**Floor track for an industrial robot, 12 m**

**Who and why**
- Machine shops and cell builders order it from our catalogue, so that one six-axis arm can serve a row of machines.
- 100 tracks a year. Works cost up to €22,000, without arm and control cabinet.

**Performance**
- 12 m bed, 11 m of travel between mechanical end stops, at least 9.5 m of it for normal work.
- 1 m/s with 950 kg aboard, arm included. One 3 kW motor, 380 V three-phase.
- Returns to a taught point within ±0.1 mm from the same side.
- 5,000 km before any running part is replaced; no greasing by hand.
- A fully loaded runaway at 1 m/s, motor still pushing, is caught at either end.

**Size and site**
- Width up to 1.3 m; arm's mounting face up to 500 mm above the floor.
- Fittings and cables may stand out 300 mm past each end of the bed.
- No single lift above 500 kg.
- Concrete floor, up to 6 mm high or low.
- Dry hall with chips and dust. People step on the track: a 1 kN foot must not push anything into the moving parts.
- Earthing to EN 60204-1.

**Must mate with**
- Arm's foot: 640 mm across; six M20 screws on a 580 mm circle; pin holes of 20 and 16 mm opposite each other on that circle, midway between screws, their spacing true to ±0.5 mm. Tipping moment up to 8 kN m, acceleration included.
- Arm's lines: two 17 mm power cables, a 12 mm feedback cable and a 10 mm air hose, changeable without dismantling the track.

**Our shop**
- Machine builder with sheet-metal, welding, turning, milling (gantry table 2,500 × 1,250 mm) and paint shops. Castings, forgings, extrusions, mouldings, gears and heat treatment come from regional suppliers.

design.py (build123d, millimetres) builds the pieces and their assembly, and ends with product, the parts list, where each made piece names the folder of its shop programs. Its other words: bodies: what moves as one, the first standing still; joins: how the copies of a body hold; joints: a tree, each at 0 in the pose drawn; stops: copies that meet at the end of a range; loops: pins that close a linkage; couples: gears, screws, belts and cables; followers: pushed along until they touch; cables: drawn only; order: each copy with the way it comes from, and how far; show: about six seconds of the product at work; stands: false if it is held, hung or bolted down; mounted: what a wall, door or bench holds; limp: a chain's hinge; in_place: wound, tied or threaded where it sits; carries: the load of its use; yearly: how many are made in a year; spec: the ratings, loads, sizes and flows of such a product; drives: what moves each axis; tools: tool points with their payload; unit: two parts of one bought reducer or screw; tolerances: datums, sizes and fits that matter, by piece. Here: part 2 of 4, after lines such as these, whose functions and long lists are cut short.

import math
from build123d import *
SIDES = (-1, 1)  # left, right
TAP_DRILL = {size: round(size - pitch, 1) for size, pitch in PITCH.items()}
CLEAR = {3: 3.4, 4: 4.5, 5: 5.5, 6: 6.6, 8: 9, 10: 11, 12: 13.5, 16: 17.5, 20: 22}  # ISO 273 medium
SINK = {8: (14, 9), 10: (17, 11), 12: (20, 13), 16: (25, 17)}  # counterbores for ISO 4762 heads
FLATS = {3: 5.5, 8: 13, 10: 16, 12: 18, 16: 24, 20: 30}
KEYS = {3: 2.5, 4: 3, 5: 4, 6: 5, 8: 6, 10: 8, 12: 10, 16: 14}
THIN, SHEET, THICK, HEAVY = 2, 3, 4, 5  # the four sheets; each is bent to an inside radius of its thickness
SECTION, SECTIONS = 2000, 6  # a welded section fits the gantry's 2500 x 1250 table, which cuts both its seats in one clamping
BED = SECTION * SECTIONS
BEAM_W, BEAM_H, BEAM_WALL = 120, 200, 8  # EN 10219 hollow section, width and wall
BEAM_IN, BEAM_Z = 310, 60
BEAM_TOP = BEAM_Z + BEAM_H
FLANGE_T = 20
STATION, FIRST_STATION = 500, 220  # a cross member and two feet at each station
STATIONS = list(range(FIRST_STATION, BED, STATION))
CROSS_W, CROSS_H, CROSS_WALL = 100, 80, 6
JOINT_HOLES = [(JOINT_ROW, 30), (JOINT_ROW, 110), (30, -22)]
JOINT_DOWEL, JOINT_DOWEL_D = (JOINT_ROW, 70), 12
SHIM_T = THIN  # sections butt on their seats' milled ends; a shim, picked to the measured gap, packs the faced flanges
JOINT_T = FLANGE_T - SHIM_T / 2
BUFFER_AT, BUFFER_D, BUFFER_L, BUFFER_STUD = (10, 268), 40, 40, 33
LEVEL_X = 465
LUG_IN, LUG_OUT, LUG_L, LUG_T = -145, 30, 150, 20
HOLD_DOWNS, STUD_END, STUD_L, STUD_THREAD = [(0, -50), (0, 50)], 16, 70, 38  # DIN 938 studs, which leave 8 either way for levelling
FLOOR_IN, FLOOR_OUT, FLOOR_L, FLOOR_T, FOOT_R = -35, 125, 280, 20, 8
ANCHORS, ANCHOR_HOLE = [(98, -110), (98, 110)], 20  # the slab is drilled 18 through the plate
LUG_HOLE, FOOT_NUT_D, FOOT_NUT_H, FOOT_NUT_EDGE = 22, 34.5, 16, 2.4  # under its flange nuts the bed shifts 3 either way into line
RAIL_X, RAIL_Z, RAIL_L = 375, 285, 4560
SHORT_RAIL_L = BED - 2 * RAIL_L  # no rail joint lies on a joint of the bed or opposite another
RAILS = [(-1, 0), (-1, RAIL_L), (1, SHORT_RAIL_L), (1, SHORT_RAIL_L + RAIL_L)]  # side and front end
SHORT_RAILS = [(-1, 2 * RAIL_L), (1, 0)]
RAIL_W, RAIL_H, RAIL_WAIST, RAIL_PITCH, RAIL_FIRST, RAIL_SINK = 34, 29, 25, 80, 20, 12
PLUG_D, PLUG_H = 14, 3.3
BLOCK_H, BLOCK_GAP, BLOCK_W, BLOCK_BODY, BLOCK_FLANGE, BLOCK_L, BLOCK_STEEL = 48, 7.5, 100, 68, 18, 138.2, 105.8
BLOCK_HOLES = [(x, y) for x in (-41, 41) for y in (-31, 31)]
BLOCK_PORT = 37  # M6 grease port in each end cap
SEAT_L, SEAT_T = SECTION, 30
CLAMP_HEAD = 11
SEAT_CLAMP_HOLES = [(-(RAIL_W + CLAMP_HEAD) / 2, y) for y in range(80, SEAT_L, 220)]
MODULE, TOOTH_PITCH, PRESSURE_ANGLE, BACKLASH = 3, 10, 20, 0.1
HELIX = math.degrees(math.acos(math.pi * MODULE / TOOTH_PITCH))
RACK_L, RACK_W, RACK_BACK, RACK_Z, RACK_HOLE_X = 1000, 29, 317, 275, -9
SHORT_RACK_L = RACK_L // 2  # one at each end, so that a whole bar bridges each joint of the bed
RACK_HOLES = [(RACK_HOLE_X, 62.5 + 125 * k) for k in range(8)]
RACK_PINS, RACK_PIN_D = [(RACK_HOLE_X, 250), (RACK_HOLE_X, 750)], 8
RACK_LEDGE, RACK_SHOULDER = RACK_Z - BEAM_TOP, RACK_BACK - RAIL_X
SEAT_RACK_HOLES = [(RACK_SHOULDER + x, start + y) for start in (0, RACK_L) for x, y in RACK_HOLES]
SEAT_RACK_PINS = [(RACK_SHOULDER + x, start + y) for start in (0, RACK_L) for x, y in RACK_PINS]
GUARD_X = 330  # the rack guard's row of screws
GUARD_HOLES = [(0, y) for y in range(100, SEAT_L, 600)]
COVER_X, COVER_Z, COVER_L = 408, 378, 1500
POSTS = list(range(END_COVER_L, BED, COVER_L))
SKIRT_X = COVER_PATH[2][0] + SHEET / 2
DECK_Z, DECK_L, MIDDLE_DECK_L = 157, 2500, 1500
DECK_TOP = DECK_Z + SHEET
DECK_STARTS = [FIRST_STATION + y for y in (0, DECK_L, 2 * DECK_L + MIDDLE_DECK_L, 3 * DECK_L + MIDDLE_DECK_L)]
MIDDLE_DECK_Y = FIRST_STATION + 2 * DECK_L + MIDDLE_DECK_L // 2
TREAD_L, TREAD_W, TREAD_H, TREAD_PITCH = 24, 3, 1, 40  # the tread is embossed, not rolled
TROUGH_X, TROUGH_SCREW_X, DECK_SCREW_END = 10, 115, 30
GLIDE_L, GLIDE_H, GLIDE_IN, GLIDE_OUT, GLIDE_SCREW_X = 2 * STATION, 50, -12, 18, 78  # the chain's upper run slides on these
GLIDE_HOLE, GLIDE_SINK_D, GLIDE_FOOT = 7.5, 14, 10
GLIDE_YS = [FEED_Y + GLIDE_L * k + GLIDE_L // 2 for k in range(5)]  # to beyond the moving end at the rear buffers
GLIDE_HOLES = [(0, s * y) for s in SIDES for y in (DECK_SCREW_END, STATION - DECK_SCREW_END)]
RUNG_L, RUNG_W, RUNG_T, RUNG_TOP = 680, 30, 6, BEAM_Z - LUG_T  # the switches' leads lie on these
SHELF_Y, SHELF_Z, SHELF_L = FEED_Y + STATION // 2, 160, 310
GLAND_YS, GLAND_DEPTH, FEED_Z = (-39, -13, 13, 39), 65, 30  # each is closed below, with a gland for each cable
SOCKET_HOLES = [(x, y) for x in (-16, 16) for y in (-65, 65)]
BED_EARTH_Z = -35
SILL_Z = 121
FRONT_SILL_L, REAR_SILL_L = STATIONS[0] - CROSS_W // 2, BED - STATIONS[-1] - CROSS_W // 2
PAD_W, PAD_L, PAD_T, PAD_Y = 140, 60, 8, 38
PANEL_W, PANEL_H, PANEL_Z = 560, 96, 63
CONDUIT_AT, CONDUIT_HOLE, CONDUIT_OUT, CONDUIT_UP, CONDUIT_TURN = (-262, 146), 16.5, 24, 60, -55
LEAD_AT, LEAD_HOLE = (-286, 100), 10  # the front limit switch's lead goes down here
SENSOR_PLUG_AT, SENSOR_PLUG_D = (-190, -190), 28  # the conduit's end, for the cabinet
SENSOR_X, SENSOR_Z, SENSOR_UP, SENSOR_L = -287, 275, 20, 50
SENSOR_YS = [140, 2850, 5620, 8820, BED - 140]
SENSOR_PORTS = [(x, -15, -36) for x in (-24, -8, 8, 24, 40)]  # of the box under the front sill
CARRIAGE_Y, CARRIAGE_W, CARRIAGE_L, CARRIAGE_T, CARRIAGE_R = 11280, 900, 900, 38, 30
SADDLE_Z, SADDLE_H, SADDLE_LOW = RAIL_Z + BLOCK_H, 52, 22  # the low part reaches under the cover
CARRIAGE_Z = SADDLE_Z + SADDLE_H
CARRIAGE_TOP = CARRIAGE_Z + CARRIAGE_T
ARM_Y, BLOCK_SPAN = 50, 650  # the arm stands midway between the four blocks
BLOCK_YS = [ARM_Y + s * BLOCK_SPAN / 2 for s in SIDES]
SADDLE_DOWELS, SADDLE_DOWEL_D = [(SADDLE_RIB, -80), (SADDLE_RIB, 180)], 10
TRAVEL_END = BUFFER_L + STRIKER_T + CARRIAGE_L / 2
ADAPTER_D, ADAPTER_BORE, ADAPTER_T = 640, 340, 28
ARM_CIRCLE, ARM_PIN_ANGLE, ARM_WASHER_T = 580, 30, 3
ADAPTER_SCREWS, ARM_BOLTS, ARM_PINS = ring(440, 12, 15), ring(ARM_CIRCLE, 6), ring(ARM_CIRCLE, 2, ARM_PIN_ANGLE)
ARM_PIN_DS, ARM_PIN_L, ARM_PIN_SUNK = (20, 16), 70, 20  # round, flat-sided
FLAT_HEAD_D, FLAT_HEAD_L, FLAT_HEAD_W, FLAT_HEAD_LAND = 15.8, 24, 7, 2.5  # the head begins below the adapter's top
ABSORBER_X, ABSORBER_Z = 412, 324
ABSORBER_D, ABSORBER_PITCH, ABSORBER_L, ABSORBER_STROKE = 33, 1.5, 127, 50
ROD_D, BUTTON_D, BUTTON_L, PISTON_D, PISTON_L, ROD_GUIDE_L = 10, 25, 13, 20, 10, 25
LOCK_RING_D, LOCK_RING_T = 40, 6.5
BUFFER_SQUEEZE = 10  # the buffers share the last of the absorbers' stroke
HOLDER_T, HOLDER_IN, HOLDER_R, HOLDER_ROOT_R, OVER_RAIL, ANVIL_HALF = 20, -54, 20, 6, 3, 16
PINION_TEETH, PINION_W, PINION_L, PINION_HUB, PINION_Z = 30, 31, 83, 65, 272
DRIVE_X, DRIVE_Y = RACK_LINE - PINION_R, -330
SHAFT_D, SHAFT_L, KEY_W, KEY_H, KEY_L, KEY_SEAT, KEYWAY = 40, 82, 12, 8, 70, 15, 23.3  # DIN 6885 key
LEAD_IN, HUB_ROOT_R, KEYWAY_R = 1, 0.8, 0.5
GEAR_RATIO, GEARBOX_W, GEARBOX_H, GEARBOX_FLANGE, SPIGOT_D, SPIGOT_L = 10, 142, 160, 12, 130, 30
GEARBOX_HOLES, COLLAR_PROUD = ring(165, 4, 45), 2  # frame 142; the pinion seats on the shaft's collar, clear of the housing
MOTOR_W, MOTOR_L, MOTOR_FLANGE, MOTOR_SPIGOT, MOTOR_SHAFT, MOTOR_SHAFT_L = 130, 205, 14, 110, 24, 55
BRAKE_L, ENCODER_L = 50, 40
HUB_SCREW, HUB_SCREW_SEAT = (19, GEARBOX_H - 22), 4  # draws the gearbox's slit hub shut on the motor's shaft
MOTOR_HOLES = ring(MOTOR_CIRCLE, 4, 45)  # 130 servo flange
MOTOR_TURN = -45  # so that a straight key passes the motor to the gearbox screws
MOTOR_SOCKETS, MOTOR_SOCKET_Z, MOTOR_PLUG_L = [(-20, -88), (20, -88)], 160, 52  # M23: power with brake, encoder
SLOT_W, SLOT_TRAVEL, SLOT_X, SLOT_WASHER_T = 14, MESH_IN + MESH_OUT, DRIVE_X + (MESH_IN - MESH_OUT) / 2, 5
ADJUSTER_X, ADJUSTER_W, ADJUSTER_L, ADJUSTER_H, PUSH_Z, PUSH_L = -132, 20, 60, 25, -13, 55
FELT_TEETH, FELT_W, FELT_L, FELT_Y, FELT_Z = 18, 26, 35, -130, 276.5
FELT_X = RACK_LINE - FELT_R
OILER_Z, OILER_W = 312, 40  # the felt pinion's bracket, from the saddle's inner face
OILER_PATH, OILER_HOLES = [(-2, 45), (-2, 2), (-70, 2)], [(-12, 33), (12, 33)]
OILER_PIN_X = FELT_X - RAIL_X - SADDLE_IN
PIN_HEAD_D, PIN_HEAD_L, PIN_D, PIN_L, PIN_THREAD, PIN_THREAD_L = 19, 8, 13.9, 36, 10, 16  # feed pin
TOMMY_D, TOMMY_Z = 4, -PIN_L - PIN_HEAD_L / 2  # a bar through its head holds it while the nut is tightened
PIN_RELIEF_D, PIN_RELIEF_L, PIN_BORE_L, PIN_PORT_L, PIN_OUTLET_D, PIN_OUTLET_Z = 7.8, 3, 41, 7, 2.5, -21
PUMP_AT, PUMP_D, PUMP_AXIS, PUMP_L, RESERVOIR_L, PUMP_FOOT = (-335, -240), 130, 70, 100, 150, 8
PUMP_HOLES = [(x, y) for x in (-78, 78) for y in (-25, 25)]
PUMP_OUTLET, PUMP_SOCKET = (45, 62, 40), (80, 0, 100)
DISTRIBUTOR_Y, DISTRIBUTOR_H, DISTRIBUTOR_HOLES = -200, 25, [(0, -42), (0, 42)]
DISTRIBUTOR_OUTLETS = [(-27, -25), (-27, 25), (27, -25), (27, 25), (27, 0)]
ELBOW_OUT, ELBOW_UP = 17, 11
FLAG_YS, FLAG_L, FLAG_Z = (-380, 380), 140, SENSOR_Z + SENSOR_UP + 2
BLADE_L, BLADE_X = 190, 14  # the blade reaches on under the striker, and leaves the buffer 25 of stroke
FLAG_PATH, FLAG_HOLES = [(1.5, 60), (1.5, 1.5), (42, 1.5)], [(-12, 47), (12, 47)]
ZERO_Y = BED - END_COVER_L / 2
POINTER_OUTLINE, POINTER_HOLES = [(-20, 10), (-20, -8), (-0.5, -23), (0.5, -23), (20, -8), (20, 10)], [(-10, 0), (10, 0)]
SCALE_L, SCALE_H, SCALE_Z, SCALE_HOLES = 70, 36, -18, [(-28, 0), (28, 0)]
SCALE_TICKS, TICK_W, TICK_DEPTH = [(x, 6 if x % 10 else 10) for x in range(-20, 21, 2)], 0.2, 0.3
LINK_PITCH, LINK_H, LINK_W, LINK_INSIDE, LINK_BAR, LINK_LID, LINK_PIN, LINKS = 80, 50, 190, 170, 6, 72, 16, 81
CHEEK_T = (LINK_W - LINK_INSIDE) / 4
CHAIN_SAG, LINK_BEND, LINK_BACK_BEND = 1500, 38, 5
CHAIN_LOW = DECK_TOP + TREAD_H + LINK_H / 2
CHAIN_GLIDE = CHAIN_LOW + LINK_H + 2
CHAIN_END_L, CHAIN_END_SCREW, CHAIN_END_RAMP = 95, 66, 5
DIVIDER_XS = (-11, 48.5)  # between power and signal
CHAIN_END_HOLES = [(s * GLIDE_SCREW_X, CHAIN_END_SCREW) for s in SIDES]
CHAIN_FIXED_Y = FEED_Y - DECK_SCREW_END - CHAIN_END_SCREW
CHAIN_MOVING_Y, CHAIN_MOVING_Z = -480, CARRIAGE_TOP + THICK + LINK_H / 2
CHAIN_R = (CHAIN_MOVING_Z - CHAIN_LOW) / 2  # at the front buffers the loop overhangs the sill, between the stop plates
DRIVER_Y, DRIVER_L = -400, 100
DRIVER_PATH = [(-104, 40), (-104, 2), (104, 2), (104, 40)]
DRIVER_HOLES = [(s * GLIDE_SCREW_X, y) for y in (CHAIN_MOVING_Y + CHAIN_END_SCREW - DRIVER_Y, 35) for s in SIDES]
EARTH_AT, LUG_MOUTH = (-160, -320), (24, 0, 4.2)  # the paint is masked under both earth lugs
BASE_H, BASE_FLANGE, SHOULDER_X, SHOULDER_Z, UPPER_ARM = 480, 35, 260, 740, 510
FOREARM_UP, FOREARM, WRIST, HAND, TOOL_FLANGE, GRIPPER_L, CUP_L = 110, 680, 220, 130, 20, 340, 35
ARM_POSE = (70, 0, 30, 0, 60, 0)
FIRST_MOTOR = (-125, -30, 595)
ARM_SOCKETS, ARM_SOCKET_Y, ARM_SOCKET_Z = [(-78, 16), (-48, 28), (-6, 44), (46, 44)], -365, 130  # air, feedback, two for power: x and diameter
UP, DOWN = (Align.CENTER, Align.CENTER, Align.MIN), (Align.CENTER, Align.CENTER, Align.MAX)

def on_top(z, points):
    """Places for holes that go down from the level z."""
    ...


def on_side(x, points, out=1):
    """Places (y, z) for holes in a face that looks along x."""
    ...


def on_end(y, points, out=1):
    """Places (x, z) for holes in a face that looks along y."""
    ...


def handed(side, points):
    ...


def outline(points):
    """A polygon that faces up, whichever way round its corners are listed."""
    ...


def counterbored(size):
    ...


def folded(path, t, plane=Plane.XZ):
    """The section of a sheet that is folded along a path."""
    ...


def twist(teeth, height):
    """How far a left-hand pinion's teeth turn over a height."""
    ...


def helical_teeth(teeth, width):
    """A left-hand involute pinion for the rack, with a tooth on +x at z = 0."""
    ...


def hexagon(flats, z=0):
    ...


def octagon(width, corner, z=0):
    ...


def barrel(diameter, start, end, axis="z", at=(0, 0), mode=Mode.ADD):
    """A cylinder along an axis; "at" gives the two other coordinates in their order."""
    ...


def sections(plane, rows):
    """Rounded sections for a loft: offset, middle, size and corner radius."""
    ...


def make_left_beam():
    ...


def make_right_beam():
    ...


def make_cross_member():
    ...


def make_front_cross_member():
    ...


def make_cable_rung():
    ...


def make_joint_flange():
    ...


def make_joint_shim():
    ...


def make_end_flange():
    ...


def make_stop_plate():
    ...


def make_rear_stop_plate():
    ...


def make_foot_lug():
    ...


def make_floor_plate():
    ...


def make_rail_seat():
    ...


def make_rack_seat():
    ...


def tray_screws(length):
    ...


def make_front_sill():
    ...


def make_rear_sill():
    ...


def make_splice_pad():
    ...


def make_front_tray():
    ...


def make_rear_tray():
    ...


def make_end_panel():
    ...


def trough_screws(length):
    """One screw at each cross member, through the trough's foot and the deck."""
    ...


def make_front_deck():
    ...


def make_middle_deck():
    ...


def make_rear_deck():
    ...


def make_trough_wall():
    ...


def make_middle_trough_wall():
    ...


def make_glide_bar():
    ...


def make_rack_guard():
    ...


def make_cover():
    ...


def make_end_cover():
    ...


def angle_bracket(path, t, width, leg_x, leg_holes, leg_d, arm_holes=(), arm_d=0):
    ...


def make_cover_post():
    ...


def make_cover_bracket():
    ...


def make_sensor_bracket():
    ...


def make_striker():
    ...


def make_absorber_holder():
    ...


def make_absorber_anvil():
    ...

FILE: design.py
def make_feed_pin():
    """The felt pinion's axle; grease comes in at the M5 port on top and leaves by the cross hole."""
    with BuildPart() as part:
        barrel(PIN_HEAD_D, -PIN_L - PIN_HEAD_L, -PIN_L)
        barrel(PIN_D, -PIN_L, 0)
        barrel(PIN_RELIEF_D, 0, PIN_RELIEF_L)
        barrel(PIN_THREAD, PIN_RELIEF_L, PIN_THREAD_L)
        chamfer(part.edges().sort_by(Axis.Z)[-1], LEAD_IN)
        barrel(5, PIN_THREAD_L - PIN_PORT_L, PIN_THREAD_L, mode=Mode.SUBTRACT)
        barrel(TAP_DRILL[5], PIN_THREAD_L - PIN_BORE_L, PIN_THREAD_L, mode=Mode.SUBTRACT)
        with on_side(0, [(0, PIN_OUTLET_Z)]):
            Hole(PIN_OUTLET_D / 2)
        with on_side(0, [(0, TOMMY_Z)]):
            Hole(TOMMY_D / 2)
    return part.part


def make_oiler_bracket():
    return angle_bracket(OILER_PATH, THICK, OILER_W, OILER_PATH[1][0], OILER_HOLES, CLEAR[6], [(OILER_PIN_X, 0)], CLEAR[10])


def make_trip_flag():
    with BuildPart() as part:
        add(angle_bracket(FLAG_PATH, SHEET, FLAG_L, FLAG_PATH[1][0], FLAG_HOLES, CLEAR[6]))
        with Locations((BLADE_X, 0)):
            Box(FLAG_PATH[-1][0] - BLADE_X, BLADE_L, SHEET, align=(Align.MIN, Align.CENTER, Align.MIN))
    return part.part


def make_chain_driver():
    with BuildPart() as part:
        extrude(folded(DRIVER_PATH, THICK), DRIVER_L / 2, both=True)
        with on_top(THICK, DRIVER_HOLES):
            Hole(CLEAR[6] / 2)
    return part.part


def make_zero_pointer():
    with BuildPart() as part:
        with BuildSketch():
            outline(POINTER_OUTLINE)
        extrude(amount=THIN)
        with on_top(THIN, POINTER_HOLES):
            Hole(CLEAR[4] / 2)
    return part.part


def make_zero_scale():
    with BuildPart() as part:
        with BuildSketch():
            RectangleRounded(SCALE_L, SCALE_H, THIN)
        extrude(amount=THIN)
        with on_top(THIN, SCALE_HOLES):
            Hole(CLEAR[3] / 2)
        for x, length in SCALE_TICKS:
            with Locations((x, SCALE_H / 2 - THIN - length / 2, THIN)):
                Box(TICK_W, length, TICK_DEPTH, align=DOWN, mode=Mode.SUBTRACT)
    return part.part


# ---- Bought: guides, rack and pinion

def rail_section(play=0):
    w, waist, h = RAIL_W / 2 + play, RAIL_WAIST / 2 + play, RAIL_H
    half = [(w, -play), (w, h * 0.45), (waist, h * 0.58), (waist, h * 0.68), (w, h * 0.8), (w, h * 0.95 + play), (w - h * 0.05, h + play)]
    with BuildSketch(Plane.XZ) as section:
        outline(half + handed(-1, half[::-1]))
    return section.sketch


def rail_bar(length):
    with BuildPart() as part:
        extrude(rail_section(), -length)
        with on_top(RAIL_H, [(0, y) for y in range(RAIL_FIRST, length, RAIL_PITCH)]):
            CounterBoreHole(CLEAR[8] / 2, PLUG_D / 2, RAIL_SINK, RAIL_H)
    return part.part


def make_rail():
    return rail_bar(RAIL_L)


def make_short_rail():
    return rail_bar(SHORT_RAIL_L)


def make_guide_block():
    with BuildPart() as part:
        with Locations((0, 0, BLOCK_H)):
            Box(BLOCK_BODY, BLOCK_STEEL, BLOCK_H - BLOCK_GAP, align=DOWN)
            Box(BLOCK_W, BLOCK_STEEL, BLOCK_FLANGE, align=DOWN)
        chamfer(part.edges().filter_by(Axis.Y).group_by(Axis.Z)[-1], 1)
        with Locations((0, 0, BLOCK_GAP)):  # end caps with the ball returns and seals
            Box(BLOCK_BODY - 2, BLOCK_L, BLOCK_H - BLOCK_GAP - 2, align=UP)
        extrude(rail_section(0.15), BLOCK_L, both=True, mode=Mode.SUBTRACT)
        with on_top(BLOCK_H, BLOCK_HOLES):
            Hole(10 / 2)
        for end in SIDES:
            with on_end(end * BLOCK_L / 2, [(0, BLOCK_PORT)], end):
                Hole(6 / 2, 7)
    return part.part


def make_rail_plug():
    with BuildPart() as part:
        Cylinder(PLUG_D / 2, PLUG_H, align=DOWN)
    return part.part


def rack_bar(length):
    flank, lean = math.tan(math.radians(PRESSURE_ANGLE)) / math.cos(math.radians(HELIX)), math.tan(math.radians(HELIX))
    gap = [(MODULE - RACK_W + depth, s * (TOOTH_PITCH / 4 - depth * flank)) for s, depth in
           ((-1, -MODULE - 1), (-1, 1.25 * MODULE), (1, 1.25 * MODULE), (1, -MODULE - 1))]
    with BuildPart() as part:
        Box(RACK_W, length, RACK_W, align=(Align.MAX, Align.MIN, Align.MIN))
        with on_top(RACK_W, [at for at in RACK_HOLES if at[1] < length]):
            counterbored(8)
        with on_top(RACK_W, [at for at in RACK_PINS if at[1] < length]):
            Hole(RACK_PIN_D / 2)
        with BuildSketch(), Locations(*[(0, y + lean * RACK_W / 2) for y in range(0, length + 1, TOOTH_PITCH)]):
            outline(gap)
        extrude(amount=RACK_W * math.hypot(1, lean), dir=Vector(0, -lean, 1).normalized(), mode=Mode.SUBTRACT)
    return part.part


def make_rack():
    return rack_bar(RACK_L)


def make_short_rack():
    return rack_bar(SHORT_RACK_L)


def make_pinion():
    with BuildPart() as part:
        add(helical_teeth(PINION_TEETH, PINION_W))
        barrel(PINION_HUB, PINION_W, PINION_L)
        root, rim = part.edges(Select.LAST).filter_by(GeomType.CIRCLE).sort_by(SortBy.LENGTH)[-2:].sort_by(Axis.Z)
        fillet(root, HUB_ROOT_R)
        chamfer(rim, LEAD_IN)
        with Locations((0, 0, PINION_L)):
            CounterSinkHole(SHAFT_D / 2, SHAFT_D / 2 + LEAD_IN, counter_sink_angle=90)
        with BuildSketch(), Locations((KEYWAY / 2, 0)):
            RectangleRounded(KEYWAY, KEY_W, KEYWAY_R)
        extrude(amount=PINION_L, mode=Mode.SUBTRACT)
    return part.part


def make_buffer():
    with BuildPart() as part:
        Cylinder(BUFFER_D / 2, BUFFER_L, align=UP)
        fillet(part.edges().sort_by(Axis.Z)[-1], 6)
        barrel(10, -BUFFER_STUD, 0)
    return part.part


def make_shock_absorber():
    # Threaded all along; its orifices, accumulator and return spring are not drawn
    with BuildPart() as part:
        barrel(ABSORBER_D, -ABSORBER_L, 0)
        chamfer(part.edges().filter_by(GeomType.CIRCLE), LEAD_IN / 2)
        barrel(ROD_D + 0.1, -ROD_GUIDE_L, 0, mode=Mode.SUBTRACT)
        barrel(PISTON_D + 0.1, -ROD_GUIDE_L - PISTON_L - ABSORBER_STROKE, -ROD_GUIDE_L, mode=Mode.SUBTRACT)
    return part.part


def make_absorber_rod():
    with BuildPart() as part:
        barrel(BUTTON_D, ABSORBER_STROKE, ABSORBER_STROKE + BUTTON_L)
        chamfer(part.edges().sort_by(Axis.Z)[-1], LEAD_IN)
        barrel(ROD_D, -ROD_GUIDE_L, ABSORBER_STROKE)
        barrel(PISTON_D, -ROD_GUIDE_L - PISTON_L, -ROD_GUIDE_L)
    return part.part


def make_lock_ring():
    with BuildPart() as part:
        Cylinder(LOCK_RING_D / 2, LOCK_RING_T, align=UP)
        Hole(ABSORBER_D / 2)
        with PolarLocations(LOCK_RING_D / 2, 4):
            Box(3, 5, LOCK_RING_T, align=UP, mode=Mode.SUBTRACT)  # for a hook spanner
    return part.part


# ---- Bought: gearbox and motor

KEY_Z = -SPIGOT_L - SHAFT_L / 2


def key_outline():
    with BuildSketch(Plane.YZ.offset(KEY_SEAT)) as section, Locations((0, KEY_Z)):
        SlotOverall(KEY_L, KEY_W, rotation=90)
    return section.sketch


def make_gearbox_housing():
    with BuildPart() as part:
        extrude(octagon(GEARBOX_W, 7), GEARBOX_FLANGE)
        with on_top(0, GEARBOX_HOLES):
            Hole(CLEAR[10] / 2)
        barrel(SPIGOT_D - 0.04, COLLAR_PROUD - SPIGOT_L, 0)
        chamfer(part.edges().sort_by(Axis.Z)[0], 2)
        barrel(138, GEARBOX_FLANGE, 85)
        barrel(120, 85, GEARBOX_H - 35)
        with Locations(Location((0, 0, GEARBOX_H), MOTOR_TURN)):
            Box(MOTOR_W, MOTOR_W, 35, align=DOWN)
            Hole(MOTOR_SPIGOT / 2, 7)
            with Locations(*MOTOR_HOLES):
                Hole(8 / 2, 20)
        barrel(55.1, -SPIGOT_L, GEARBOX_H, mode=Mode.SUBTRACT)
        barrel(112, 30, 76, mode=Mode.SUBTRACT)  # inside the ring gear
        barrel(12, 0, GEARBOX_W, "x", HUB_SCREW, Mode.SUBTRACT)
    return part.part


def make_gearbox_output():
    with BuildPart() as part:
        barrel(SHAFT_D, -SPIGOT_L - SHAFT_L, -SPIGOT_L)
        chamfer(part.edges().sort_by(Axis.Z)[0], LEAD_IN)
        barrel(55, -SPIGOT_L, 31)
        barrel(108, 31, 75)  # planet carrier
        barrel(14, 45, 75, mode=Mode.SUBTRACT)
        barrel(16, -SPIGOT_L - SHAFT_L, 36 - SPIGOT_L - SHAFT_L, mode=Mode.SUBTRACT)  # DIN 332 centre hole M16
        extrude(key_outline(), KEY_H, mode=Mode.SUBTRACT)
    return part.part


def make_gearbox_input():
    with BuildPart() as part:
        barrel(13, 46, 77)  # sun wheel
        barrel(55, 77, GEARBOX_H - 10)  # clamping hub
        barrel(MOTOR_SHAFT, GEARBOX_H - MOTOR_SHAFT_L - 2, GEARBOX_H, mode=Mode.SUBTRACT)
        with Locations((0, 0, GEARBOX_H)):
            Box(2, 60, 45, align=(Align.CENTER, Align.MIN, Align.MAX), mode=Mode.SUBTRACT)
        for d, start in ((6, -30), (CLEAR[6], 0), (11, HUB_SCREW_SEAT)):
            barrel(d, start, 30, "x", HUB_SCREW, Mode.SUBTRACT)
    return part.part


def make_key():
    with BuildPart() as part:
        extrude(key_outline(), KEY_H)
        chamfer(part.edges().group_by(Axis.X)[-1], KEYWAY_R)
    return part.part


def make_motor_stator():
    with BuildPart() as part:
        extrude(octagon(MOTOR_W, 6), MOTOR_FLANGE)
        with on_top(0, MOTOR_HOLES):
            Hole(CLEAR[8] / 2)
        with BuildSketch() as body:
            Rectangle(MOTOR_W, MOTOR_W)
            with GridLocations(MOTOR_W, MOTOR_W, 2, 2):
                RectangleRounded(48, 48, 10, mode=Mode.SUBTRACT)
        extrude(body.sketch, MOTOR_L)
        barrel(MOTOR_SPIGOT - 0.04, -6, 0)
        for x, y in MOTOR_SOCKETS:
            barrel(24, y, -MOTOR_W / 2, "y", (x, MOTOR_SOCKET_Z + 22))
            barrel(27, MOTOR_SOCKET_Z, MOTOR_SOCKET_Z + 38, at=(x, y))
            barrel(23, MOTOR_SOCKET_Z - 10, MOTOR_SOCKET_Z, at=(x, y))
        barrel(30.1, -6, MOTOR_L, mode=Mode.SUBTRACT)
        barrel(72, 30, MOTOR_L - 25, mode=Mode.SUBTRACT)
    return part.part


def make_motor_rotor():
    with BuildPart() as part:
        barrel(MOTOR_SHAFT, -MOTOR_SHAFT_L, -6)
        barrel(30, -6, MOTOR_L + BRAKE_L - 5)
        barrel(70, 31, MOTOR_L - 26)  # magnets
        barrel(86, MOTOR_L + 2, MOTOR_L + 8)  # brake disc
        barrel(9, MOTOR_L, MOTOR_L + BRAKE_L + 15)  # encoder shaft
    return part.part


def make_motor_brake():
    with BuildPart() as part:
        extrude(octagon(MOTOR_W - 2, 38), BRAKE_L)
        barrel(90, 0, 8.3, mode=Mode.SUBTRACT)
        Hole(32 / 2)
    return part.part


def make_motor_encoder():
    with BuildPart() as part:
        Cylinder(50, ENCODER_L, align=UP)
        fillet(part.edges().sort_by(Axis.Z)[-1], 6)
        barrel(9.1, 0, 16, mode=Mode.SUBTRACT)
    return part.part


def make_motor_plug():
    with BuildPart() as part:
        barrel(28, -20, 0)
        barrel(24, -MOTOR_PLUG_L, -20)
        barrel(23, -12, 0, mode=Mode.SUBTRACT)
    return part.part


# ---- Bought: lubrication and electrics

def make_felt_pinion():
    with BuildPart() as part:
        add(helical_teeth(FELT_TEETH, FELT_W))
        barrel(24, FELT_W, FELT_L)
        Hole(14 / 2)
    return part.part

def make_pump():
    with BuildPart() as part:
        Box(PUMP_D, PUMP_L, PUMP_AXIS + PUMP_D / 2, align=UP)
        fillet(part.edges().filter_by(Axis.Y).group_by(Axis.Z)[-1], 25)
        Box(180, 76, PUMP_FOOT, align=UP)
        with on_top(PUMP_FOOT, PUMP_HOLES):
            Hole(CLEAR[8] / 2)
        barrel(14, 0, PUMP_OUTLET[1], "y", PUMP_OUTLET[::2])
        barrel(16, 0, PUMP_SOCKET[0], "x", PUMP_SOCKET[1:])
    return part.part


def make_reservoir():
    with BuildPart() as part:
        barrel(PUMP_D, -RESERVOIR_L, 0, "y")
        fillet(part.edges().sort_by(Axis.Y)[0], 14)
        barrel(50, -RESERVOIR_L - 8, -RESERVOIR_L, "y")
    return part.part


def make_distributor():
    with BuildPart() as part:
        Box(30, 100, DISTRIBUTOR_H, align=DOWN)
        for x, y in DISTRIBUTOR_OUTLETS:
            barrel(10, 0, x, "x", (y, -DISTRIBUTOR_H / 2))
        barrel(12, -62, -50, "y", (0, -DISTRIBUTOR_H / 2))
        with on_top(0, DISTRIBUTOR_HOLES):
            Hole(CLEAR[5] / 2)
    return part.part


def grease_elbow(thread):
    with BuildPart() as part:
        barrel(thread, -5, 0)
        extrude(hexagon(9), 5)
        barrel(8.5, 5, ELBOW_UP + 5)
        barrel(8, 0, ELBOW_OUT, "x", (0, ELBOW_UP))
        barrel(2.5, -5, ELBOW_UP + 2, mode=Mode.SUBTRACT)
        barrel(2, 0, ELBOW_OUT, "x", (0, ELBOW_UP), Mode.SUBTRACT)
    return part.part


def make_sensor():
    with BuildPart() as part:
        barrel(12, SENSOR_UP - SENSOR_L, SENSOR_UP)
        chamfer(part.edges().filter_by(GeomType.CIRCLE), 1)
    return part.part


def make_sensor_box():
    with BuildPart() as part:
        with Locations((8, -8)):
            Box(92, 50, 28, align=DOWN)
        fillet(part.edges().filter_by(Axis.Z), 5)
        for x, y, z in SENSOR_PORTS:
            barrel(10, z, -28, at=(x, y))
        Hole(16 / 2, 14)
    return part.part


def make_conduit_elbow():
    with BuildPart() as part:
        barrel(19, 0, CONDUIT_UP + 14)
        fillet(part.edges().sort_by(Axis.Z)[-1], 6)
        extrude(hexagon(22), 6)
        barrel(16, -20, 0)
        barrel(18, 0, CONDUIT_OUT, "x", (0, CONDUIT_UP))
    return part.part


def make_grommet():
    with BuildPart() as part:
        barrel(LEAD_HOLE, -HEAVY, SHEET)
        barrel(LEAD_HOLE + 5, SHEET, SHEET + 2)
        barrel(LEAD_HOLE + 1.5, -HEAVY - 2, -HEAVY)
        Hole(5 / 2)
    return part.part


def make_sensor_plug():
    with BuildPart() as part:
        barrel(SENSOR_PLUG_D - 6, -45, 0, "y")
        barrel(SENSOR_PLUG_D, -65, -45, "y")
        barrel(SENSOR_PLUG_D - 5, -65, -53, "y", mode=Mode.SUBTRACT)
    return part.part


def make_panel_socket():
    with BuildPart() as part:
        Box(43, 120, 28, align=UP)
        Box(43, 142, 4, align=UP)
        fillet(part.edges().filter_by(Axis.Z), 3)
        with Locations((0, 0, 28)):
            Box(34, 110, 16, align=DOWN, mode=Mode.SUBTRACT)
        Box(33, 106, GLAND_DEPTH - 20, align=DOWN)
        for y in GLAND_YS:
            barrel(24, -GLAND_DEPTH, 0, at=(0, y))
        with on_top(4, SOCKET_HOLES):
            Hole(CLEAR[4] / 2)
    return part.part


def make_earth_lug():
    with BuildPart() as part:
        with BuildSketch(), Locations((5, 0)):
            SlotOverall(22, 12)
        extrude(amount=1)
        barrel(8, 11, LUG_MOUTH[0], "x", LUG_MOUTH[1:])
        Hole(6.4 / 2)
    return part.part


# ---- Bought: cable chain

def chain_cheeks(y, toward, pins):
    """A pair of round-ended cheeks at a hinge: the inner ones carry the pins, the outer ones the holes."""
    inner, outer = (LINK_INSIDE / 2, LINK_INSIDE / 2 + CHEEK_T) if pins else (LINK_W / 2 - CHEEK_T + 0.2, LINK_W / 2)
    reach = LINK_H / 2 + 1
    for s in SIDES:
        barrel(LINK_H, s * inner, s * outer, "x", (y, 0))
        with Locations((s * (inner + outer) / 2, y + toward * reach / 2)):
            Box(outer - inner, reach, LINK_H)
        barrel(LINK_PIN + 0.3 * (not pins), s * inner, s * LINK_W / 2, "x", (y, 0), Mode.ADD if pins else Mode.SUBTRACT)


def make_chain_link():
    with BuildPart() as part:
        with Locations((0, LINK_PITCH / 2)):
            with GridLocations(LINK_W - 2 * CHEEK_T, 0, 2, 1):
                Box(2 * CHEEK_T, LINK_PITCH - LINK_H - 2, LINK_H)
            for s, length in zip(SIDES, (LINK_PITCH - LINK_H - 2, LINK_LID)):  # a bar inside the bend, a lid outside
                with Locations((0, 0, s * (LINK_H - LINK_BAR) / 2)):
                    Box(LINK_INSIDE, LINK_PITCH - LINK_H - 2, LINK_BAR)
                    Box(LINK_INSIDE - 1, length, LINK_BAR)
            with Locations(*[(x, 0) for x in DIVIDER_XS]):
                Box(3, 16, LINK_H)
        chain_cheeks(0, 1, pins=False)
        chain_cheeks(LINK_PITCH, -1, pins=True)
    return part.part


def chain_end(pins, sole=0):
    start = LINK_H / 2 + 1
    with BuildPart() as part:
        with Locations((0, (start + CHAIN_END_L) / 2, -LINK_H / 2 - sole)):
            Box(LINK_W, CHAIN_END_L - start, LINK_H + sole, align=UP)
            chamfer(part.edges().group_by(Axis.Y)[-1].sort_by(Axis.Z)[-1], CHAIN_END_RAMP)
            with Locations((0, 0, LINK_BAR + sole)):
                Box(LINK_INSIDE, CHAIN_END_L, LINK_H, align=UP, mode=Mode.SUBTRACT)
        with Locations((0, CHAIN_END_L)), GridLocations(15, 0, 10, 1):  # comb for the cable ties
            Box(5, 30, 2 * LINK_H, mode=Mode.SUBTRACT)
        with on_top(0, CHAIN_END_HOLES):
            Hole(CLEAR[6] / 2)
        chain_cheeks(0, 1, pins)
    return part.part


def make_chain_fixed_end():
    return chain_end(pins=True, sole=TREAD_H)


def make_chain_moving_end():
    return chain_end(pins=False)


def chain_pins(travel=0):
    """(y, z) of every hinge: along the deck, round the loop, down onto the lower run, and up to the carriage."""
    end_y = CARRIAGE_Y + CHAIN_MOVING_Y + travel

    def sag(y, loop_y):
        fall = min(CHAIN_SAG, (end_y - loop_y) / 2)
        along = max(min(y - loop_y, end_y - y, fall), 0)
        return (CHAIN_MOVING_Z - CHAIN_GLIDE) * (fall / CHAIN_SAG) ** 2 * (1 - math.cos(math.pi * along / fall)) / 2

    def point(run, loop_y):
        past = run - (CHAIN_FIXED_Y - loop_y)
        if past < 0:
            return loop_y - past, CHAIN_LOW
        if past < math.pi * CHAIN_R:
            return loop_y - CHAIN_R * math.sin(past / CHAIN_R), CHAIN_LOW + CHAIN_R * (1 - math.cos(past / CHAIN_R))
        y = loop_y + past - math.pi * CHAIN_R
        return y, CHAIN_MOVING_Z - sag(y, loop_y)

    loop_y = (CHAIN_FIXED_Y + end_y + math.pi * CHAIN_R - LINKS * LINK_PITCH) / 2
    for _ in range(8):
        run, pins = 0, [point(0, loop_y)]
        for _ in range(LINKS):
            for _ in range(7):
                run += LINK_PITCH - math.dist(point(run, loop_y), pins[-1])
            pins.append(point(run, loop_y))
        loop_y += (end_y - pins[-1][0]) / 2
    return pins


def chain_headings(pins):
    """Each link's direction about x: 180 on the lower run, near 0 on the upper."""
    return [(math.degrees(math.atan2(b[1] - a[1], b[0] - a[0])) + 90) % 360 - 90 for a, b in zip(pins, pins[1:])]


def chain_bends(travel=0):
    headings = [180, *chain_headings(chain_pins(travel)), 0]
    return [b - a for a, b in zip(headings, headings[1:])]


# ---- Bought: the arm (x forward, y to its left)

def make_arm_base():
    with BuildPart() as part:
        with BuildSketch(Plane.XZ):
            outline([(200, 0), (ADAPTER_D / 2, 0), (ADAPTER_D / 2, BASE_FLANGE), (255, BASE_FLANGE), (255, 300), (305, 380), (305, BASE_H), (200, BASE_H)])
        revolve(axis=Axis.Z)
        with PolarLocations(275, 6, 30):
            Box(56, 30, 390, align=UP)
        with Locations((0, -315, ARM_SOCKET_Z + 45)):  # connector box
            Box(190, 160, 190, align=UP)
        for x, d in ARM_SOCKETS:
            barrel(d, ARM_SOCKET_Z, ARM_SOCKET_Z + 45, at=(x, ARM_SOCKET_Y))
        with on_top(0, ARM_BOLTS):
            Hole(CLEAR[20] / 2, BASE_FLANGE)
        for at, d in zip(ARM_PINS, ARM_PIN_DS):
            with on_top(0, [at]):
                Hole(d / 2 + 0.02, ARM_PIN_L - ARM_PIN_SUNK - ADAPTER_T + 0.5)
    return part.part


def make_arm_column():
    with BuildPart() as part:
        barrel(360, 205, 330, "y", (SHOULDER_X, SHOULDER_Z))
        fillet(part.edges().sort_by(Axis.Y)[-1], 14)
        loft(sections(Plane.XY, [(BASE_H + 1, (0, 10), (580, 600), 270), (535, (15, 25), (590, 590), 260), (595, (50, 45), (620, 560), 220)]))
        loft(sections(Plane.XY, [(560, (90, 256), (300, 90), 42), (720, (160, 260), (380, 96), 42), (880, (215, 263), (230, 90), 40)]))
        loft(sections(Plane.XY, [(580, (-65, 10), (380, 430), 170), (780, (-115, 0), (290, 400), 120), (890, (-135, 0), (200, 310), 85),
                                 (930, (-145, 0), (100, 170), 45)]))
        barrel(350, 84, 205, "y", (SHOULDER_X, SHOULDER_Z), Mode.SUBTRACT)
        with Locations(Location((SHOULDER_X, 144.5, SHOULDER_Z), (0, -45, 0))):  # room for the upper arm
            Box(300, 121, UPPER_ARM, align=UP, mode=Mode.SUBTRACT)
        barrel(130, -330, 0, "y", (-230, 610))  # balancer
        fillet(part.edges().filter_by(GeomType.CIRCLE).sort_by(Axis.Y)[0], 25)
        with Locations(FIRST_MOTOR):
            Box(170, 170, 260, align=UP, mode=Mode.SUBTRACT)
        barrel(170, -300, FIRST_MOTOR[0], "x", (FIRST_MOTOR[1], 770), Mode.SUBTRACT)
        barrel(399.8, BASE_H - 60, BASE_H + 1)
        barrel(200.2, 205, 250, "y", (SHOULDER_X, SHOULDER_Z), Mode.SUBTRACT)
    return part.part


def make_arm_link():
    with BuildPart() as part:
        barrel(340, 90, 204, "y")
        barrel(270, 86, 200, "y", (0, UPPER_ARM))
        fillet(part.edges().filter_by(GeomType.CIRCLE), 18)
        loft(sections(Plane.XY, [(0, (0, 146), (290, 100), 40), (UPPER_ARM / 2, (-10, 146), (200, 96), 40), (UPPER_ARM, (0, 144), (215, 96), 40)]))
        barrel(200, 204, 249, "y")
        barrel(160.2, 86, 130, "y", (0, UPPER_ARM), Mode.SUBTRACT)
    return part.part


def make_arm_forearm():
    with BuildPart() as part:
        barrel(290, -110, 85, "y")
        fillet(part.edges().sort_by(Axis.Y)[0], 40)
        loft(sections(Plane.YZ, [(-170, (-20, 110), (200, 220), 40), (40, (-22, 80), (204, 290), 70), (300, (-8, 95), (176, 215), 75),
                                 (FOREARM - 1, (0, FOREARM_UP), (150, 150), 70)]))
        barrel(160, 85, 129, "y")
        barrel(100.2, FOREARM - 41, FOREARM, "x", (0, FOREARM_UP), Mode.SUBTRACT)
    return part.part


def make_arm_wrist():
    with BuildPart() as part:
        barrel(140, -80, 80, "y", (WRIST, 0))
        fillet(part.edges().filter_by(GeomType.CIRCLE), 10)
        loft(sections(Plane.YZ, [(0, (0, 0), (148, 148), 70), (100, (0, 0), (150, 130), 45), (WRIST, (0, 0), (150, 110), 25)]))
        barrel(100, -40, 0, "x")
        with Locations((WRIST, 0)):
            Box(230, 102, 200, mode=Mode.SUBTRACT)
        barrel(70.2, -70, 70, "y", (WRIST, 0), Mode.SUBTRACT)
    return part.part


def make_arm_hand():
    with BuildPart() as part:
        barrel(130, -50, 50, "y")
        barrel(70, -69, 69, "y")
        barrel(96, 0, HAND - 1, "x")
        barrel(60.2, HAND - 31, HAND, "x", mode=Mode.SUBTRACT)
    return part.part


def make_arm_flange():
    with BuildPart() as part:
        barrel(125, 0, TOOL_FLANGE, "x")
        barrel(60, -30, 0, "x")
    return part.part


def make_arm_gripper():
    with BuildPart() as part:
        barrel(125, TOOL_FLANGE, 40, "x")
        barrel(60, 40, GRIPPER_L - 2 * CUP_L, "x")
        with Locations((GRIPPER_L - CUP_L - 20, 0, 0)):
            Box(40, 260, 60)
            with GridLocations(0, 220, 1, 2):
                Box(40, 40, 240)
        for y, z in [(a * 110, b * 95) for a in SIDES for b in SIDES]:
            with Locations(Location((GRIPPER_L - CUP_L, y, z), (0, 90, 0))):
                Cone(10, 30, CUP_L, align=UP)
    return part.part


def arm_motor(width, length):
    with BuildPart() as part:
        extrude(octagon(width, width / 14), length / 12)
        extrude(octagon(width - 6, width / 5), length * 0.8)
        barrel(width * 0.7, 0, length)
    return part.part


def make_arm_hose_holder():
    with BuildPart() as part:
        loft(sections(Plane.XY, [(UPPER_ARM + 100, (0, 150), (110, 80), 25), (UPPER_ARM + 210, (-20, 215), (150, 170), 45),
                                 (UPPER_ARM + 380, (-40, 255), (150, 190), 45)]), ruled=True)
        add(make_arm_link(), mode=Mode.SUBTRACT)
    return part.part


def make_arm_hose():
    with BuildPart() as part:
        with BuildLine(Plane.YZ.offset(SHOULDER_X)) as hose:
            FilletPolyline((330, SHOULDER_Z - 125), (480, SHOULDER_Z - 125), (480, SHOULDER_Z + 125), (330, SHOULDER_Z + 125), radius=115)
        with BuildSketch(Plane(hose.line @ 0, z_dir=hose.line % 0)):
            Circle(22)
        sweep(path=hose.line)
    return part.part


def make_arm_valve_box():
    with BuildPart() as part:
        with Locations((330, -10, 185)):
            Box(240, 170, 150, align=UP)
        fillet(part.edges().filter_by(Axis.Z), 15)
        with BuildLine(Plane.XZ.offset(10)) as hose:
            ThreePointArc((250, 315), (40, 410), (-110, 260))
        with BuildSketch(Plane(hose.line @ 0, z_dir=hose.line % 0)):
            Circle(22)
        sweep(path=hose.line)
        add(make_arm_forearm(), mode=Mode.SUBTRACT)
    return part.part


# ---- Bought: fasteners

def cap_screw(size, length, head=None):
    head = head or {4: 7, 5: 8.5, 6: 10, 8: 13, 10: 16, 12: 18, 16: 24}[size]
    with BuildPart() as part:
        Cylinder(head / 2, size, align=UP)
        chamfer(part.edges().sort_by(Axis.Z)[-1], size / 10)
        Cylinder(size / 2, length, align=DOWN)
        extrude(hexagon(KEYS[size], size), -0.55 * size, mode=Mode.SUBTRACT)
    return part.part


def button_screw(size, length):
    rim, height = {3: 5.7, 4: 7.6, 5: 9.5, 6: 10.5}[size] / 2, 0.55 * size
    with BuildPart() as part:
        with BuildSketch(Plane.XZ):
            with BuildLine():
                Polyline((0.4 * rim, height), (0, height), (0, -length), (size / 2, -length), (size / 2, 0), (rim, 0), (rim, 0.15 * height))
                RadiusArc((0.4 * rim, height), (rim, 0.15 * height), 1.2 * rim)
            make_face()
        revolve(axis=Axis.Z)
        extrude(hexagon(0.6 * size, height), -0.6 * height, mode=Mode.SUBTRACT)
    return part.part


def hex_bolt(size, length):
    with BuildPart() as part:
        extrude(hexagon(FLATS[size]), 0.625 * size)
        Cylinder(size / 2, length, align=DOWN)
    return part.part


def nut(size, height):
    with BuildPart() as part:
        extrude(hexagon(FLATS[size]), height)
        Hole(size / 2)
    return part.part


def washer(bore, diameter, thickness):
    with BuildPart() as part:
        Cylinder(diameter / 2, thickness, align=UP)
        Hole(bore / 2)
    return part.part


def dowel(diameter, length):
    with BuildPart() as part:
        Cylinder(diameter / 2, length, align=UP)
        chamfer(part.edges().filter_by(GeomType.CIRCLE), diameter / 10)
    return part.part


def make_flat_sided_pin():
    """Its head clocks the arm on two narrow lands, and leaves the distance from the round pin free by 0.6 either way."""
    with BuildPart() as part:
        add(dowel(FLAT_HEAD_D, ARM_PIN_L))
        with BuildSketch() as blade:
            Rectangle(FLAT_HEAD_W, math.sqrt(FLAT_HEAD_D ** 2 - FLAT_HEAD_LAND ** 2))
            chamfer(blade.vertices(), (FLAT_HEAD_W - FLAT_HEAD_LAND) / 2)
            Rectangle(FLAT_HEAD_LAND, ARM_PIN_DS[1])
        extrude(amount=ARM_PIN_L, mode=Mode.INTERSECT)
        add(dowel(ARM_PIN_DS[1], ARM_PIN_L - FLAT_HEAD_L))
    return part.part


def make_foot_nut():
    with BuildPart() as part:
        Cylinder(FOOT_NUT_D / 2, FOOT_NUT_EDGE, align=UP)
        extrude(hexagon(FLATS[16]), FOOT_NUT_H)
        Hole(16 / 2)
    return part.part


def make_dome_nut():
    with BuildPart() as part:
        Cylinder(7.6, 20, align=UP)
        fillet(part.edges().sort_by(Axis.Z)[-1], 7.3)
        extrude(hexagon(FLATS[10]), 8)
        Hole(10 / 2, 12)
    return part.part


def make_lock_nut():
    with BuildPart() as part:
        extrude(hexagon(FLATS[10]), 8.4)
        barrel(15, 0, 11.4)
        Hole(10 / 2)
    return part.part


def make_foot_stud():
    with BuildPart() as part:
        barrel(16, -STUD_END, STUD_L)
        chamfer(part.edges().filter_by(GeomType.CIRCLE), 1.5)
    return part.part


def make_anchor():
    """Stud, washer and nut; the part that is bonded into the slab is left off"""
    with BuildPart() as part:
        barrel(16, -FLOOR_T, 28)
        chamfer(part.edges().sort_by(Axis.Z)[-1], 1.5)
        barrel(30, 0, 3)
        extrude(hexagon(FLATS[16], 3), 14.8)
    return part.part


# ---- Places

def beside(side, x, y, z):
    """On the right as built, on the left turned half round."""
    return Location((side * x, y, z), 90 - 90 * side)


def facing(x, y, z, way):
    """With its own z along a way: the way that a screw's head looks."""
    return Location(Plane((x, y, z), z_dir=way))


def spots(place, points, z=0):
    return [place * Pos(x, y, z) for x, y in points]


FLIP = Rotation(180, 0, 0)
ENDS = [(0, 1), (BED, -1)]  # each end of the bed, and the way inward from it
JOINT_YS = list(range(SECTION, BED, SECTION))
SEAT_YS = list(range(0, BED, SEAT_L))
RACK_YS, SHORT_RACK_YS = list(range(SHORT_RACK_L, BED - SHORT_RACK_L, RACK_L)), [0, BED - SHORT_RACK_L]
RACK_SEATS = [Pos(RAIL_X, y, BEAM_TOP) for y in SEAT_YS]
FEET = [beside(s, LEVEL_X, y, 0) for y in STATIONS for s in SIDES]
RAIL_HOLES = {(s * RAIL_X, start + y): f"{name}-{k}" for name, rails, length in (("Rail", RAILS, RAIL_L), ("Short rail", SHORT_RAILS, SHORT_RAIL_L))
              for k, (s, start) in enumerate(rails, 1) for y in range(RAIL_FIRST, length, RAIL_PITCH)}
FRONT_END, REAR_END = Location((0, 0, SILL_Z)), Location((0, BED, SILL_Z), 180)
FRONT_PANEL, REAR_PANEL = [end * Location((0, 0, PANEL_Z - SILL_Z), (90, 0, 0)) for end in (FRONT_END, REAR_END)]
TROUGH = Pos(TROUGH_X, 0, DECK_TOP)
WALLS = [TROUGH * beside(s, TROUGH_SCREW_X, y + DECK_L / 2, 0) for y in DECK_STARTS for s in SIDES]
MIDDLE_WALLS = [TROUGH * beside(s, TROUGH_SCREW_X, MIDDLE_DECK_Y, 0) for s in SIDES]
GLIDES = [TROUGH * beside(s, GLIDE_SCREW_X, y, 0) for y in GLIDE_YS for s in SIDES]
POST_PLACES = [beside(s, COVER_X, y, COVER_Z) for y in POSTS for s in SIDES]
BRACKET_PLACES = [Location((s * COVER_X, y, COVER_Z), 90 * way) for y, way in ENDS for s in SIDES]
SENSORS = [Pos(SENSOR_X, y, SENSOR_Z) for y in SENSOR_YS]
CONDUIT = FRONT_END * Location((*CONDUIT_AT, SHEET), CONDUIT_TURN)
SENSOR_BOX = FRONT_END * Pos(*CONDUIT_AT, -HEAVY)
SCALE = Location(Plane((-COVER_X - SKIRT_X, ZERO_Y, COVER_Z + SCALE_Z), (0, -1, 0), (-1, 0, 0)))
POINTER = Location(Plane((-CARRIAGE_W / 2, ZERO_Y, CARRIAGE_Z + CARRIAGE_T / 2), (0, -1, 0), (-1, 0, 0)))
UNDER, TOP = Pos(0, CARRIAGE_Y, CARRIAGE_Z), Pos(0, CARRIAGE_Y, CARRIAGE_TOP)
SADDLES = [Pos(s * RAIL_X, CARRIAGE_Y, SADDLE_Z) for s in SIDES]
# Each absorber from the face that its rod leaves; it is shut when the buffers are squeezed.
ABSORBER_YS = [CARRIAGE_Y - TRAVEL_END + BUFFER_SQUEEZE + BUTTON_L, BED - TRAVEL_END + CARRIAGE_L / 2 + HOLDER_T + BUFFER_SQUEEZE + BUTTON_L]
ABSORBERS = [facing(s * ABSORBER_X, y, ABSORBER_Z, (0, -1, 0)) for y in ABSORBER_YS for s in SIDES]
HOLDER_FACES = [CARRIAGE_Y + end * (CARRIAGE_L / 2 + HOLDER_T) for end in SIDES]  # of the holders, of the anvils
BLOCK_ELBOWS = [Location(Plane((s * RAIL_X, CARRIAGE_Y + y - end * BLOCK_L / 2, RAIL_Z + BLOCK_PORT), (-s, 0, 0), (0, -end, 0)))
                for s in SIDES for end, y in zip(SIDES, BLOCK_YS)]
DRIVE = UNDER * Pos(DRIVE_X, DRIVE_Y)
OUTPUT = DRIVE * Rotation(0, 0, -twist(PINION_TEETH, RACK_Z + RACK_W / 2 - PINION_Z))  # a tooth stands in a gap of the rack
PINION = OUTPUT * Pos(0, 0, PINION_Z - CARRIAGE_Z)
MOTOR = DRIVE * Location((0, 0, GEARBOX_H), MOTOR_TURN)
ADJUSTER = DRIVE * Pos(ADJUSTER_X, 0)
FELT = Location((FELT_X, CARRIAGE_Y + FELT_Y, FELT_Z), -twist(FELT_TEETH, RACK_Z + RACK_W / 2 - FELT_Z))
FEED_PIN = Pos(FELT_X, CARRIAGE_Y + FELT_Y, OILER_Z)
FEED_ELBOW = FEED_PIN * Location((0, 0, PIN_THREAD_L), 180)
PUMP, DISTRIBUTOR, ADAPTER = TOP * Pos(*PUMP_AT), UNDER * Pos(0, DISTRIBUTOR_Y), TOP * Pos(0, ARM_Y)
DRIVER, CARRIAGE_EARTH = TOP * Pos(TROUGH_X, DRIVER_Y), TOP * Pos(*EARTH_AT)
SHELF = Pos(BEAM_IN + BEAM_W, SHELF_Y, SHELF_Z)
BED_EARTH = SHELF * Location(Plane((0, 0, BED_EARTH_Z), (0, 0, -1), (1, 0, 0)))
CHAIN = chain_pins()
CHAIN_LINKS = [Location((TROUGH_X, y, z), (heading, 0, 0)) for (y, z), heading in zip(CHAIN, chain_headings(CHAIN))]
FIXED_END, MOVING_END = Pos(TROUGH_X, *CHAIN[0]), Pos(TROUGH_X, CARRIAGE_Y + CHAIN_MOVING_Y, CHAIN_MOVING_Z)
ARM = ADAPTER * Pos(0, 0, ADAPTER_T)
AXIS_1 = ARM * Rotation(0, 0, ARM_POSE[0])
AXIS_2 = AXIS_1 * Location((SHOULDER_X, 0, SHOULDER_Z), (0, ARM_POSE[1], 0))
AXIS_3 = AXIS_2 * Location((0, 0, UPPER_ARM), (0, ARM_POSE[2], 0))
AXIS_4 = AXIS_3 * Location((FOREARM, 0, FOREARM_UP), (ARM_POSE[3], 0, 0))
AXIS_5 = AXIS_4 * Location((WRIST, 0, 0), (0, ARM_POSE[4], 0))
AXIS_6 = AXIS_5 * Location((HAND, 0, 0), (ARM_POSE[5], 0, 0))

if __name__ == "__main__":
    left_beam, right_beam, member, joint_flange = make_left_beam(), make_right_beam(), make_cross_member(), make_joint_flange()
    rail_seat, rack_seat, foot_lug, floor_plate = make_rail_seat(), make_rack_seat(), make_foot_lug(), make_floor_plate()
    splice_pad, stop_plate, front_deck, rear_deck = make_splice_pad(), make_stop_plate(), make_front_deck(), make_rear_deck()
    trough_wall, middle_trough_wall, glide_bar = make_trough_wall(), make_middle_trough_wall(), make_glide_bar()
    cable_rung, earth_lug, joint_shim, foot_nut = make_cable_rung(), make_earth_lug(), make_joint_shim(), make_foot_nut()
    short_rail, short_rack, end_panel = make_short_rail(), make_short_rack(), make_end_panel()
    rack_guard, cover, end_cover, cover_post = make_rack_guard(), make_cover(), make_end_cover(), make_cover_post()
    cover_bracket, sensor_bracket, striker, trip_flag = make_cover_bracket(), make_sensor_bracket(), make_striker(), make_trip_flag()
    rail, guide_block, rail_plug, rack, buffer = make_rail(), make_guide_block(), make_rail_plug(), make_rack(), make_buffer()
    sensor, panel_socket, motor_plug, chain_link = make_sensor(), make_panel_socket(), make_motor_plug(), make_chain_link()
    anchor, dome_nut, block_elbow, clamp_screw = make_anchor(), make_dome_nut(), grease_elbow(6), cap_screw(6, 12, CLAMP_HEAD)
    end_flange, foot_stud, large_motor, small_motor = make_end_flange(), make_foot_stud(), arm_motor(160, 250), arm_motor(92, 210)
    rear_stop_plate, absorber_holder, absorber_anvil = make_rear_stop_plate(), make_absorber_holder(), make_absorber_anvil()
    shock_absorber, absorber_rod, lock_ring = make_shock_absorber(), make_absorber_rod(), make_lock_ring()
    cap = {size: cap_screw(*size) for size in ((4, 10), (5, 16), (5, 35), (6, 16), (8, 25), (8, 30), (8, 35), (8, 45), (10, 25), (10, 30), (12, 45), (16, 40), (16, 50))}
    button = {size: button_screw(*size) for size in ((3, 10), (4, 8), (5, 8), (5, 10), (6, 12), (6, 20))}
    level_screw, joint_bolt, arm_bolt, slot_screw = hex_bolt(20, 70), hex_bolt(16, 60), hex_bolt(20, 60), cap_screw(12, 60)
    nuts = {size: nut(size, height) for size, height in ((3, 2.4), (8, 6.8), (12, 6), (16, 14.8), (20, 18))}
    buffer_washer, slot_washer, arm_washer = washer(10.5, 20, 2), washer(13, 35, SLOT_WASHER_T), washer(21, 37, ARM_WASHER_T)
    rack_pin, joint_dowel, saddle_dowel = dowel(RACK_PIN_D, 40), dowel(JOINT_DOWEL_D, 2 * FLANGE_T), dowel(SADDLE_DOWEL_D, 60)

    assembly = Compound(children=[
        *[Pos(-BEAM_IN - BEAM_W / 2, y + SECTION / 2, BEAM_Z + BEAM_H / 2) * left_beam for y in (0, *JOINT_YS)],  # Left beam
        *[Pos(BEAM_IN + BEAM_W / 2, y + SECTION / 2, BEAM_Z + BEAM_H / 2) * right_beam for y in (0, *JOINT_YS)],  # Right beam
        Pos(0, FIRST_STATION, DECK_Z - CROSS_H / 2) * make_front_cross_member(),  # Front cross member-1
        *[Pos(0, y, DECK_Z - CROSS_H / 2) * member for y in STATIONS[1:]],  # Cross member
        *[beside(s, BEAM_IN, y + end * (SHIM_T + JOINT_T) / 2, BEAM_Z) * joint_flange for y in JOINT_YS for end in SIDES for s in SIDES],  # Joint flange
        *[beside(s, BEAM_IN, y, BEAM_Z) * joint_shim for y in JOINT_YS for s in SIDES],  # Joint shim
        *[beside(s, BEAM_IN, y + way * FLANGE_T / 2, BEAM_Z) * end_flange for y, way in ENDS for s in SIDES],  # End flange
        *[Pos(-RAIL_X, y, BEAM_TOP) * rail_seat for y in SEAT_YS],  # Rail seat
        *[at * rack_seat for at in RACK_SEATS],  # Rack seat
        *[foot * Pos(0, 0, BEAM_Z - LUG_T) * foot_lug for foot in FEET],  # Foot lug
        *[Pos(0, y, RUNG_TOP) * cable_rung for y in STATIONS],  # Cable rung
        FRONT_END * make_front_sill(),  # Front sill-1
        REAR_END * make_rear_sill(),  # Rear sill-1
        *[end * Pos(0, PAD_Y) * splice_pad for end in (FRONT_END, REAR_END)],  # Splice pad
        *[facing(s * (BEAM_IN + x), y - FLANGE_T, BEAM_Z + z, (0, -1, 0)) * joint_bolt for y in JOINT_YS for s in SIDES for x, z in JOINT_HOLES],  # Joint bolt
        *[facing(s * (BEAM_IN + x), y + FLANGE_T, BEAM_Z + z, (0, 1, 0)) * nuts[16] for y in JOINT_YS for s in SIDES for x, z in JOINT_HOLES],  # Joint nut
        *[facing(s * (BEAM_IN + JOINT_DOWEL[0]), y - FLANGE_T, BEAM_Z + JOINT_DOWEL[1], (0, 1, 0)) * joint_dowel for y in JOINT_YS for s in SIDES],  # Joint dowel
        *[foot * floor_plate for foot in FEET],  # Floor plate
        *[at * anchor for foot in FEET for at in spots(foot, ANCHORS, FLOOR_T)],  # Anchor

        *[foot * Pos(0, 0, FLOOR_T + 70) * level_screw for foot in FEET],  # Levelling screw
        *[foot * Pos(0, 0, BEAM_Z) * nuts[20] for foot in FEET],  # Levelling nut
        *[at * foot_stud for foot in FEET for at in spots(foot, HOLD_DOWNS, FLOOR_T)],  # Foot stud
        *[at * foot_nut for foot in FEET for at in spots(foot, HOLD_DOWNS, BEAM_Z)],  # Foot nut

        *[Pos(s * RAIL_X, y, RAIL_Z) * rail for s, y in RAILS],  # Rail
        *[Pos(s * RAIL_X, y, RAIL_Z) * short_rail for s, y in SHORT_RAILS],  # Short rail
        *[Pos(x, y, RAIL_Z + RAIL_H - RAIL_SINK) * cap[8, 30] for x, y in RAIL_HOLES],  # Rail screw
        *[Pos(x, y, RAIL_Z + RAIL_H) * rail_plug for x, y in RAIL_HOLES],  # Rail cap
        *[Pos(s * (RAIL_X + x), at + y, RAIL_Z) * clamp_screw for s in SIDES for at in SEAT_YS for x, y in SEAT_CLAMP_HOLES],  # Rail clamp screw
        *[Pos(RACK_BACK, y, RACK_Z) * rack for y in RACK_YS],  # Rack
        *[Pos(RACK_BACK, y, RACK_Z) * short_rack for y in SHORT_RACK_YS],  # Short rack
        *[at * cap[8, 30] for place in RACK_SEATS for at in spots(place, SEAT_RACK_HOLES, RACK_LEDGE + RACK_W - SINK[8][1])],  # Rack screw
        *[at * rack_pin for place in RACK_SEATS for at in spots(place, SEAT_RACK_PINS, RACK_LEDGE - 12)],  # Rack pin
        *[Pos(GUARD_X, y + SEAT_L / 2, RAIL_Z) * rack_guard for y in SEAT_YS],  # Rack guard
        *[at * button[4, 8] for y in SEAT_YS for at in spots(Pos(GUARD_X, y, RAIL_Z), GUARD_HOLES, THIN)],  # Guard screw

        *[Pos(0, y + DECK_L / 2, DECK_Z) * front_deck for y in DECK_STARTS[:2]],  # Front deck
        Pos(0, MIDDLE_DECK_Y, DECK_Z) * make_middle_deck(),  # Middle deck-1
        *[Pos(0, y + DECK_L / 2, DECK_Z) * rear_deck for y in DECK_STARTS[2:]],  # Rear deck
        *[wall * trough_wall for wall in WALLS],  # Trough wall
        *[wall * middle_trough_wall for wall in MIDDLE_WALLS],  # Middle trough wall
        *[glide * glide_bar for glide in GLIDES],  # Glide bar
        *[at * button[6, 12] for wall in WALLS for at in spots(wall, trough_screws(DECK_L), SHEET)],  # Deck screw
        *[at * button[6, 12] for wall in MIDDLE_WALLS for at in spots(wall, trough_screws(MIDDLE_DECK_L), SHEET)],  # Deck screw
        *[at * button[6, 20] for glide in GLIDES for at in spots(glide, GLIDE_HOLES, GLIDE_FOOT)],  # Glide screw
        FRONT_END * make_front_tray(),  # Front tray-1
        REAR_END * make_rear_tray(),  # Rear tray-1
        *[at * button[5, 10] for at in spots(FRONT_END, tray_screws(FRONT_SILL_L), SHEET) + spots(REAR_END, tray_screws(REAR_SILL_L), SHEET)],  # Tray screw
